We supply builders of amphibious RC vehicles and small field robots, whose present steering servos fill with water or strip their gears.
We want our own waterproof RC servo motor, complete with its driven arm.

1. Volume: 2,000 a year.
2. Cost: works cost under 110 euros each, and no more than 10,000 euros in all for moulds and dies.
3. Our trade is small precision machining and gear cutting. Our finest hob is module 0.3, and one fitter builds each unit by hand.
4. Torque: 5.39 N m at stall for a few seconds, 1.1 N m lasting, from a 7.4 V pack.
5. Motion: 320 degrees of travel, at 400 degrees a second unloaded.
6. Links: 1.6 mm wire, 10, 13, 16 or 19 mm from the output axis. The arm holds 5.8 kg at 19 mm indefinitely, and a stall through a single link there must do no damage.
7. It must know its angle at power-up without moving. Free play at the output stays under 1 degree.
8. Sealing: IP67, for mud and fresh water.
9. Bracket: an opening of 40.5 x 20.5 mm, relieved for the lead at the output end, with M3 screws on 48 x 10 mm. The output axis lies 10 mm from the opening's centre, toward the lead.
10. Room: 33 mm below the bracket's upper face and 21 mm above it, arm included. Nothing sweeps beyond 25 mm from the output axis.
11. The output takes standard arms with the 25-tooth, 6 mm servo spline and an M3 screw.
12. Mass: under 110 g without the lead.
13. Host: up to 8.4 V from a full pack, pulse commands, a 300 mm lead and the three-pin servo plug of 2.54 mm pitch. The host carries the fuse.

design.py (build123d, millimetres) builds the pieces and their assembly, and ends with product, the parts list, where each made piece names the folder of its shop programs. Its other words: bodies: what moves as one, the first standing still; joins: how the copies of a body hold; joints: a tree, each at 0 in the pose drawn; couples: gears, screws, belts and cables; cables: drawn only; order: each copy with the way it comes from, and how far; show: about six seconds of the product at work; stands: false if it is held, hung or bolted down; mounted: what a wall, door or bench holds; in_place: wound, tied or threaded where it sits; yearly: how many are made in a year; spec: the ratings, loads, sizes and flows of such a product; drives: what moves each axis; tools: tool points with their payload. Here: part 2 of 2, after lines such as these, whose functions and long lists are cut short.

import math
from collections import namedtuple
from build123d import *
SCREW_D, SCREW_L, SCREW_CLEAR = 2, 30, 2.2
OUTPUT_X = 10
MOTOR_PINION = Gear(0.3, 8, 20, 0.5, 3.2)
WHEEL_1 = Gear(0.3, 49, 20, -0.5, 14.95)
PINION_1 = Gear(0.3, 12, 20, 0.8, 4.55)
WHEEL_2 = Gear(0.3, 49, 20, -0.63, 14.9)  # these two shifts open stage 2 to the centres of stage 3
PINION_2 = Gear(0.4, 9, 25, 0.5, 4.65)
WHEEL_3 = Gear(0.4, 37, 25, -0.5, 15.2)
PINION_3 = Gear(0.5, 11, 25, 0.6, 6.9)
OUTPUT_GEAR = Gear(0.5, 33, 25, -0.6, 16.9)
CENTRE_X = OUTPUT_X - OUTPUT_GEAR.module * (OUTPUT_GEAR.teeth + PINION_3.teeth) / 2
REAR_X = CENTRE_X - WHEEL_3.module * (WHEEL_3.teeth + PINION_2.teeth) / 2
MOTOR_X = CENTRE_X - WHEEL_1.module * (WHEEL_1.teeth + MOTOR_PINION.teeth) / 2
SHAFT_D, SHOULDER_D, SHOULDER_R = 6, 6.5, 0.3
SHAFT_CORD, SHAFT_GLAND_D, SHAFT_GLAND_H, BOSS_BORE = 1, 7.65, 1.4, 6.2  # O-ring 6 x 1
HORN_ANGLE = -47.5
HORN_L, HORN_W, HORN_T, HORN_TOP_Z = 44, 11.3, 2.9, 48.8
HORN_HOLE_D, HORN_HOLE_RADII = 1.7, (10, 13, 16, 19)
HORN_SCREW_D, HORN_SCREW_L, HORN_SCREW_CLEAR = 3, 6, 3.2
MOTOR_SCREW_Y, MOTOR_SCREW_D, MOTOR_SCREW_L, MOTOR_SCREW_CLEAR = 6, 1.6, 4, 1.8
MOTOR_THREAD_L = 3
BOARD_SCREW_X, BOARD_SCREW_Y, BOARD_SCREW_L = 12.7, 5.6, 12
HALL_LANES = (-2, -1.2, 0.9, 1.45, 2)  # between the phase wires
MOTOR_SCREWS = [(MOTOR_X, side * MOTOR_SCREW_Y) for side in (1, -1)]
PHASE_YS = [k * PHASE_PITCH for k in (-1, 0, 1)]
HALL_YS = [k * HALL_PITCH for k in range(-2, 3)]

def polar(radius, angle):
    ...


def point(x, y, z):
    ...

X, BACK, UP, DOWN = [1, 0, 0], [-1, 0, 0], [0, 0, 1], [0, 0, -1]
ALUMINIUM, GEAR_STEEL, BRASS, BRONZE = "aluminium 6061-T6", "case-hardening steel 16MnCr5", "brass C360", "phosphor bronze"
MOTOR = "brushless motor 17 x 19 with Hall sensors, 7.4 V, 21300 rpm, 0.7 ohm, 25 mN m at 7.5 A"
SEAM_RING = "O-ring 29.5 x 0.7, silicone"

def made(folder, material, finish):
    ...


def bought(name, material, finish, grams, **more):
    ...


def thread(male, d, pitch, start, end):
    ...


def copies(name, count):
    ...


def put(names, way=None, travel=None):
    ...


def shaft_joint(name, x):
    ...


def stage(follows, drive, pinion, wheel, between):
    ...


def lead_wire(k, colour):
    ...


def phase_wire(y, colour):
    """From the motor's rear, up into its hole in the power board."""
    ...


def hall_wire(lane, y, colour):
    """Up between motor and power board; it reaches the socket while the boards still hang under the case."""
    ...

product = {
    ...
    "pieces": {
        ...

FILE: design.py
        "Output bush": made("output_bush", BRONZE, "bronze"),
        "Magnet holder": made("magnet_holder", BRASS, "brass"),
        "Horn hub": made("horn_hub", "aluminium 7075-T6", "#c8cacc anodised aluminium"),
        "Horn arm": made("horn_arm", "PA6-GF30", "#35322f plastic"),
        "Control board": made("control_board", "FR4", "green"),
        "Power board": made("power_board", "FR4", "green"),
        "Insulating film": made("insulating_film", "PET", "white plastic"),
        "Case screw": bought("pan head screw M2 x 30, cross recess, stainless, JIS B 1111", "stainless steel 304", "stainless steel", 0.8,
                             threads=[thread(True, SCREW_D, 0.4, (0, 0, 0), (0, 0, -SCREW_L))]),
        "Board screw": {"bought": f"ISO7045 M{SCREW_D}x{BOARD_SCREW_L}"},
        "Motor screw": {"bought": f"ISO7045 M{MOTOR_SCREW_D}x{MOTOR_SCREW_L}"},
        "Horn screw": bought("binding head screw M3 x 6, cross recess, JIS B 1111", "stainless steel 304", "stainless steel", 0.7,
                             threads=[thread(True, HORN_SCREW_D, 0.5, (0, 0, 0), (0, 0, -HORN_SCREW_L))]),
        "Upper seam ring": bought(SEAM_RING, "silicone", "red rubber", 0.05),
        "Lower seam ring": bought(SEAM_RING, "silicone", "red rubber", 0.05),
        "Shaft ring": {"bought": f"ORING {SHAFT_D}x{SHAFT_CORD}", "material": "rubber NBR"},
        "Motor stator": bought(MOTOR, "steel", "nickel", 20,
                               threads=[thread(False, MOTOR_SCREW_D, 0.35, (0, y, 0), (0, y, -MOTOR_THREAD_L)) for _, y in MOTOR_SCREWS]),
        "Motor rotor": bought(MOTOR, "stainless steel", "steel", 4),
        "Centre pin": bought("needle roller 2.5 x 17.8, DIN 5402", "hardened steel, 60 HRC", "ground steel", 0.7),
        "Centre shim": bought("shim washer 2.6 x 4 x 0.1, spring steel", "spring steel", "steel", 0.006),
        "Encoder magnet": bought("disc magnet 4 x 2, NdFeB, diametrally magnetised", "neodymium", "nickel", 0.19),
        "Angle sensor": bought("magnetic angle sensor MA730, QFN-16, 3.3 V", "epoxy", "black plastic", 0.03),
        "High-side MOSFET": bought("P-channel MOSFET SiA449DJ, 30 V 12 A", "epoxy", "black plastic", 0.01),
        "Low-side MOSFET": bought("N-channel MOSFET SiA462DJ, 30 V 12 A", "epoxy", "black plastic", 0.01),
        "Board header": bought("board stacking pin header 2x6, 1.27 mm pitch, 7 mm stack", "brass", "black plastic", 0.24),
        "Hall socket": bought("side-entry socket JST SM05B-SURS-TF, five poles, 0.8 mm pitch", "PA6", "white plastic", 0.04),
        "Hall plug": bought("keyed plug JST 05SUR-32S, five poles, on the motor's Hall lead", "PA6", "white plastic", 0.03),
        "Board spacer": bought("round spacer M2 x 7, bore 2.2, outside 4, aluminium", "aluminium", "aluminium", 0.17),
        "Thermal pad": bought("thermal pad 6 x 8 x 1, silicone, 3 W/mK, self-adhesive", "silicone", "light blue rubber", 0.13),
        "Lead sealant": bought("neutral-cure silicone adhesive sealant, poured", "silicone", "white rubber", 0.05),
        "Plug": bought("servo lead 300 mm, 20 AWG, with three-pin plug, 2.54 mm pitch", "PA6", "black plastic", 1),
    },
    "bodies": {
        "case": ["Middle case-1"],
        "output": ["Output gear-1", "Magnet holder-1", "Encoder magnet-1",
                   "Horn hub-1", "Horn arm-1", "Horn screw-1"],
        "third gear": ["Third wheel-1", "Third pinion-1", "Centre pin-1"],
        "second gear": ["Second wheel-1", "Second pinion-1"],
        "first gear": ["First wheel-1", "First pinion-1"],
        "rotor": ["Motor rotor-1", "Motor pinion-1"],
    },
    # Every screw goes in with threadlocker; teeth, journals, bearings, the spline and the three rings are greased. Neither is listed
    "joins": [
        *[[bush, "Middle case-1", "press"] for bush in copies("Deck bush", 2)],
        *[[bush, "Top case-1", "press"] for bush in copies("Roof bush", 2)],
        ["Output bush-1", "Middle case-1", "press"],
        ["Output bush-2", "Top case-1", "press"],
        *[[f"{nth} wheel-1", f"{nth} pinion-1", "glue"] for nth in ("First", "Second", "Third")],  # retaining compound
        ["Centre pin-1", "Third pinion-1", "glue"],  # retaining compound
        ["Motor pinion-1", "Motor rotor-1", "glue"],  # retaining compound
        ["Magnet holder-1", "Output gear-1", "glue"],  # retaining compound
        ["Encoder magnet-1", "Magnet holder-1", "glue"],
        ["Horn arm-1", "Horn hub-1", "overmould"],
        ["Angle sensor-1", "Control board-1", "solder"],
        ["Hall socket-1", "Control board-1", "solder"],
        ["Hall plug-1", "Hall socket-1", "press"],
        *[[fet, "Power board-1", "solder"] for fet in copies("High-side MOSFET", 3) + copies("Low-side MOSFET", 3)],
        ["Board header-1", "Power board-1", "solder"],
        ["Board header-1", "Control board-1", "solder"],
        ["Thermal pad-1", "Bottom cover-1", "glue"],
        ["Insulating film-1", "Bottom cover-1", "glue"],
        ["Grommet-1", "Middle case-1", "snap"],  # its shoulder springs out in front of the wall
        ["Lead sealant-1", "Power board-1", "glue"],
        ["Lead sealant-1", "Grommet-1", "glue"],
    ],
    "joints": [
        {**shaft_joint("output", OUTPUT_X), "range": [-160, 160]},  # limited by the firmware
        shaft_joint("third gear", CENTRE_X),
        shaft_joint("second gear", REAR_X),
        shaft_joint("first gear", CENTRE_X),
        shaft_joint("rotor", MOTOR_X),
    ],
    "couples": [
        stage("third gear", "output", PINION_3, OUTPUT_GEAR, ["Third pinion-1", "Output gear-1"]),
        stage("second gear", "third gear", PINION_2, WHEEL_3, ["Second pinion-1", "Third wheel-1"]),
        stage("first gear", "second gear", PINION_1, WHEEL_2, ["First pinion-1", "Second wheel-1"]),
        stage("rotor", "first gear", MOTOR_PINION, WHEEL_1, ["Motor pinion-1", "First wheel-1"]),
    ],
    # 25 mN m x 8 / 7.5 x 308 x 0.7, less 0.32 N m in the output's bushes, gives the stall torque; 21,300 rpm / 308 gives 60 degrees in 0.15 s, and in 0.18 s at 6 V.
    "drives": [{"joint": "output", "by": ["Motor stator-1", "Motor rotor-1"], "rated": 1.1, "peak": 5.39, "speed": 400, "brake": False}],
    "tools": [{"on": "Horn arm-1", "at": point(OUTPUT_X + polar(HORN_HOLE_RADII[-1], math.radians(HORN_ANGLE))[0],
                                               polar(HORN_HOLE_RADII[-1], math.radians(HORN_ANGLE))[1], HORN_TOP_Z), "payload_kg": 5.8}],
    # Supply: 4 to 8.4 V from the host over the lead's red and black wires. A shunt amplifier gives 0.2 V an ampere, and the controller's
    # comparator ends each pulse at 8 A. That is allowed for seconds only, by the winding's I2t and a thermistor at the bridge, and for a tenth
    # of the time, for the plug's contacts; the rated load takes 1.6 A.
    # Logic: 3.3 V, 30 mA, from the regulator on the control board, which takes the supply over the header.
    # Motor: three MOSFET half bridges of 12 A on the power board, over three phase wires; three push-pull drivers work their gates over the header.
    # Hall sensors: 3.3 V, ground and three signals, over five wires and a keyed plug to the controller.
    # Encoder: the angle sensor sits on the control board, under the magnet. Command: the yellow wire, over the header.
    # There is no brake and no stop button: the host cuts the supply.
    "cables": [
        *[lead_wire(k, colour) for k, colour in ((-1, "black"), (0, "red"), (1, "yellow"))],
        *[phase_wire(y, colour) for y, colour in zip(PHASE_YS, ("blue", "white", "orange"))],
        *[hall_wire(*way) for way in zip(HALL_LANES, HALL_YS, ("red", "black", "green", "blue", "white"))],
    ],
    "order": [
        put(["Middle case-1"]),
        put(copies("Deck bush", 2), UP, 12),
        put(["Output bush-1"], UP, 12),
        {"put": ["Grommet-1"], "path": [[-8, 0, 0], [0, 0, -10]]},  # threaded on the lead beforehand, and drawn home by it
        {"group": "motor", "steps": [put(["Motor stator-1", "Motor rotor-1"]), put(["Motor pinion-1"], UP, 5)]},
        put(["@motor"], DOWN, 28),
        put(copies("Motor screw", 2), UP, 20),
        {"group": "boards", "steps": [
            put(["Power board-1"]),
            put(copies("High-side MOSFET", 3) + copies("Low-side MOSFET", 3), DOWN, 4),
            put(["Board header-1"], UP, 5),
            put(copies("Board spacer", 2), UP, 10),
            put(["Control board-1"], UP, 5),
            put(["Angle sensor-1"], UP, 4),
            put(["Hall socket-1"], BACK, 6),
            put(["Hall plug-1"], BACK, 4)]},
        # Phase wires and lead are soldered to the open underside, after the boards are screwed in. Wires have no step
        put(["@boards"], DOWN, 18),
        put(copies("Board screw", 2), DOWN, 20),
        {"put": ["Lead sealant-1"], "in_place": "poured"},
        {"group": "first gear", "steps": [put(["First pinion-1"]), put(["First wheel-1"], DOWN, 3)]},
        {"put": ["@first gear"], "path": [[2, 0, 0], [0, 0, 15]]},  # laid on the deck and slid under the tower's head
        {"group": "second gear", "steps": [put(["Second wheel-1"]), put(["Second pinion-1"], UP, 6)]},
        put(["@second gear"], UP, 14),
        {"group": "output", "steps": [put(["Output gear-1"]), put(["Magnet holder-1"], DOWN, 5), put(["Encoder magnet-1"], DOWN, 4)]},
        put(["@output"], UP, 26),
        {"group": "third gear", "steps": [
            put(["Third pinion-1"]),
            put(["Third wheel-1"], UP, 4),
            put(["Centre pin-1"], UP, 16),
            put(["Centre shim-1"], DOWN, 6)]},  # grease keeps it on the pin, so it comes after wheel 2
        put(["@third gear"], UP, 26),
        put(["Upper seam ring-1"], UP, 22),
        {"group": "top", "steps": [
            put(["Top case-1"]),
            put(copies("Roof bush", 2), DOWN, 17),
            put(["Shaft ring-1"], DOWN, 19),
            put(["Output bush-2"], DOWN, 18)]},
        put(["@top"], UP, 22),
        {"group": "cover", "steps": [
            put(["Bottom cover-1"]),
            put(["Insulating film-1"], UP, 6),
            put(["Thermal pad-1"], UP, 4),
            put(["Lower seam ring-1"], UP, 4)]},
        put(["@cover"], DOWN, 8),
        put(copies("Case screw", 4), DOWN, 33),
        {"group": "horn", "steps": [put(["Horn hub-1"]), put(["Horn arm-1"], UP, 4)]},  # the arm is moulded over the hub
        put(["@horn"], UP, 6),
        put(["Horn screw-1"], UP, 10),
        put(["Plug-1"], UP, 5),  # its housing clicks on the lead's crimped contacts, which have passed the slot
    ],
    "show": [
        {"move": {"output": 60}, "seconds": 0.8},
        {"move": {"output": -60}, "seconds": 1},
        {"move": {"output": 160}, "seconds": 1.5},
        {"move": {"output": -160}, "seconds": 2},
        {"move": {"output": 0}, "seconds": 1},
    ],
    "stands": False,
    "mounted": ["Top case-1"],
    "spec": {"grams": 97, "volts": 7.4, "ip": 67, "loads": [{"joint": "output", "newton_metres": 5.39}]},
}
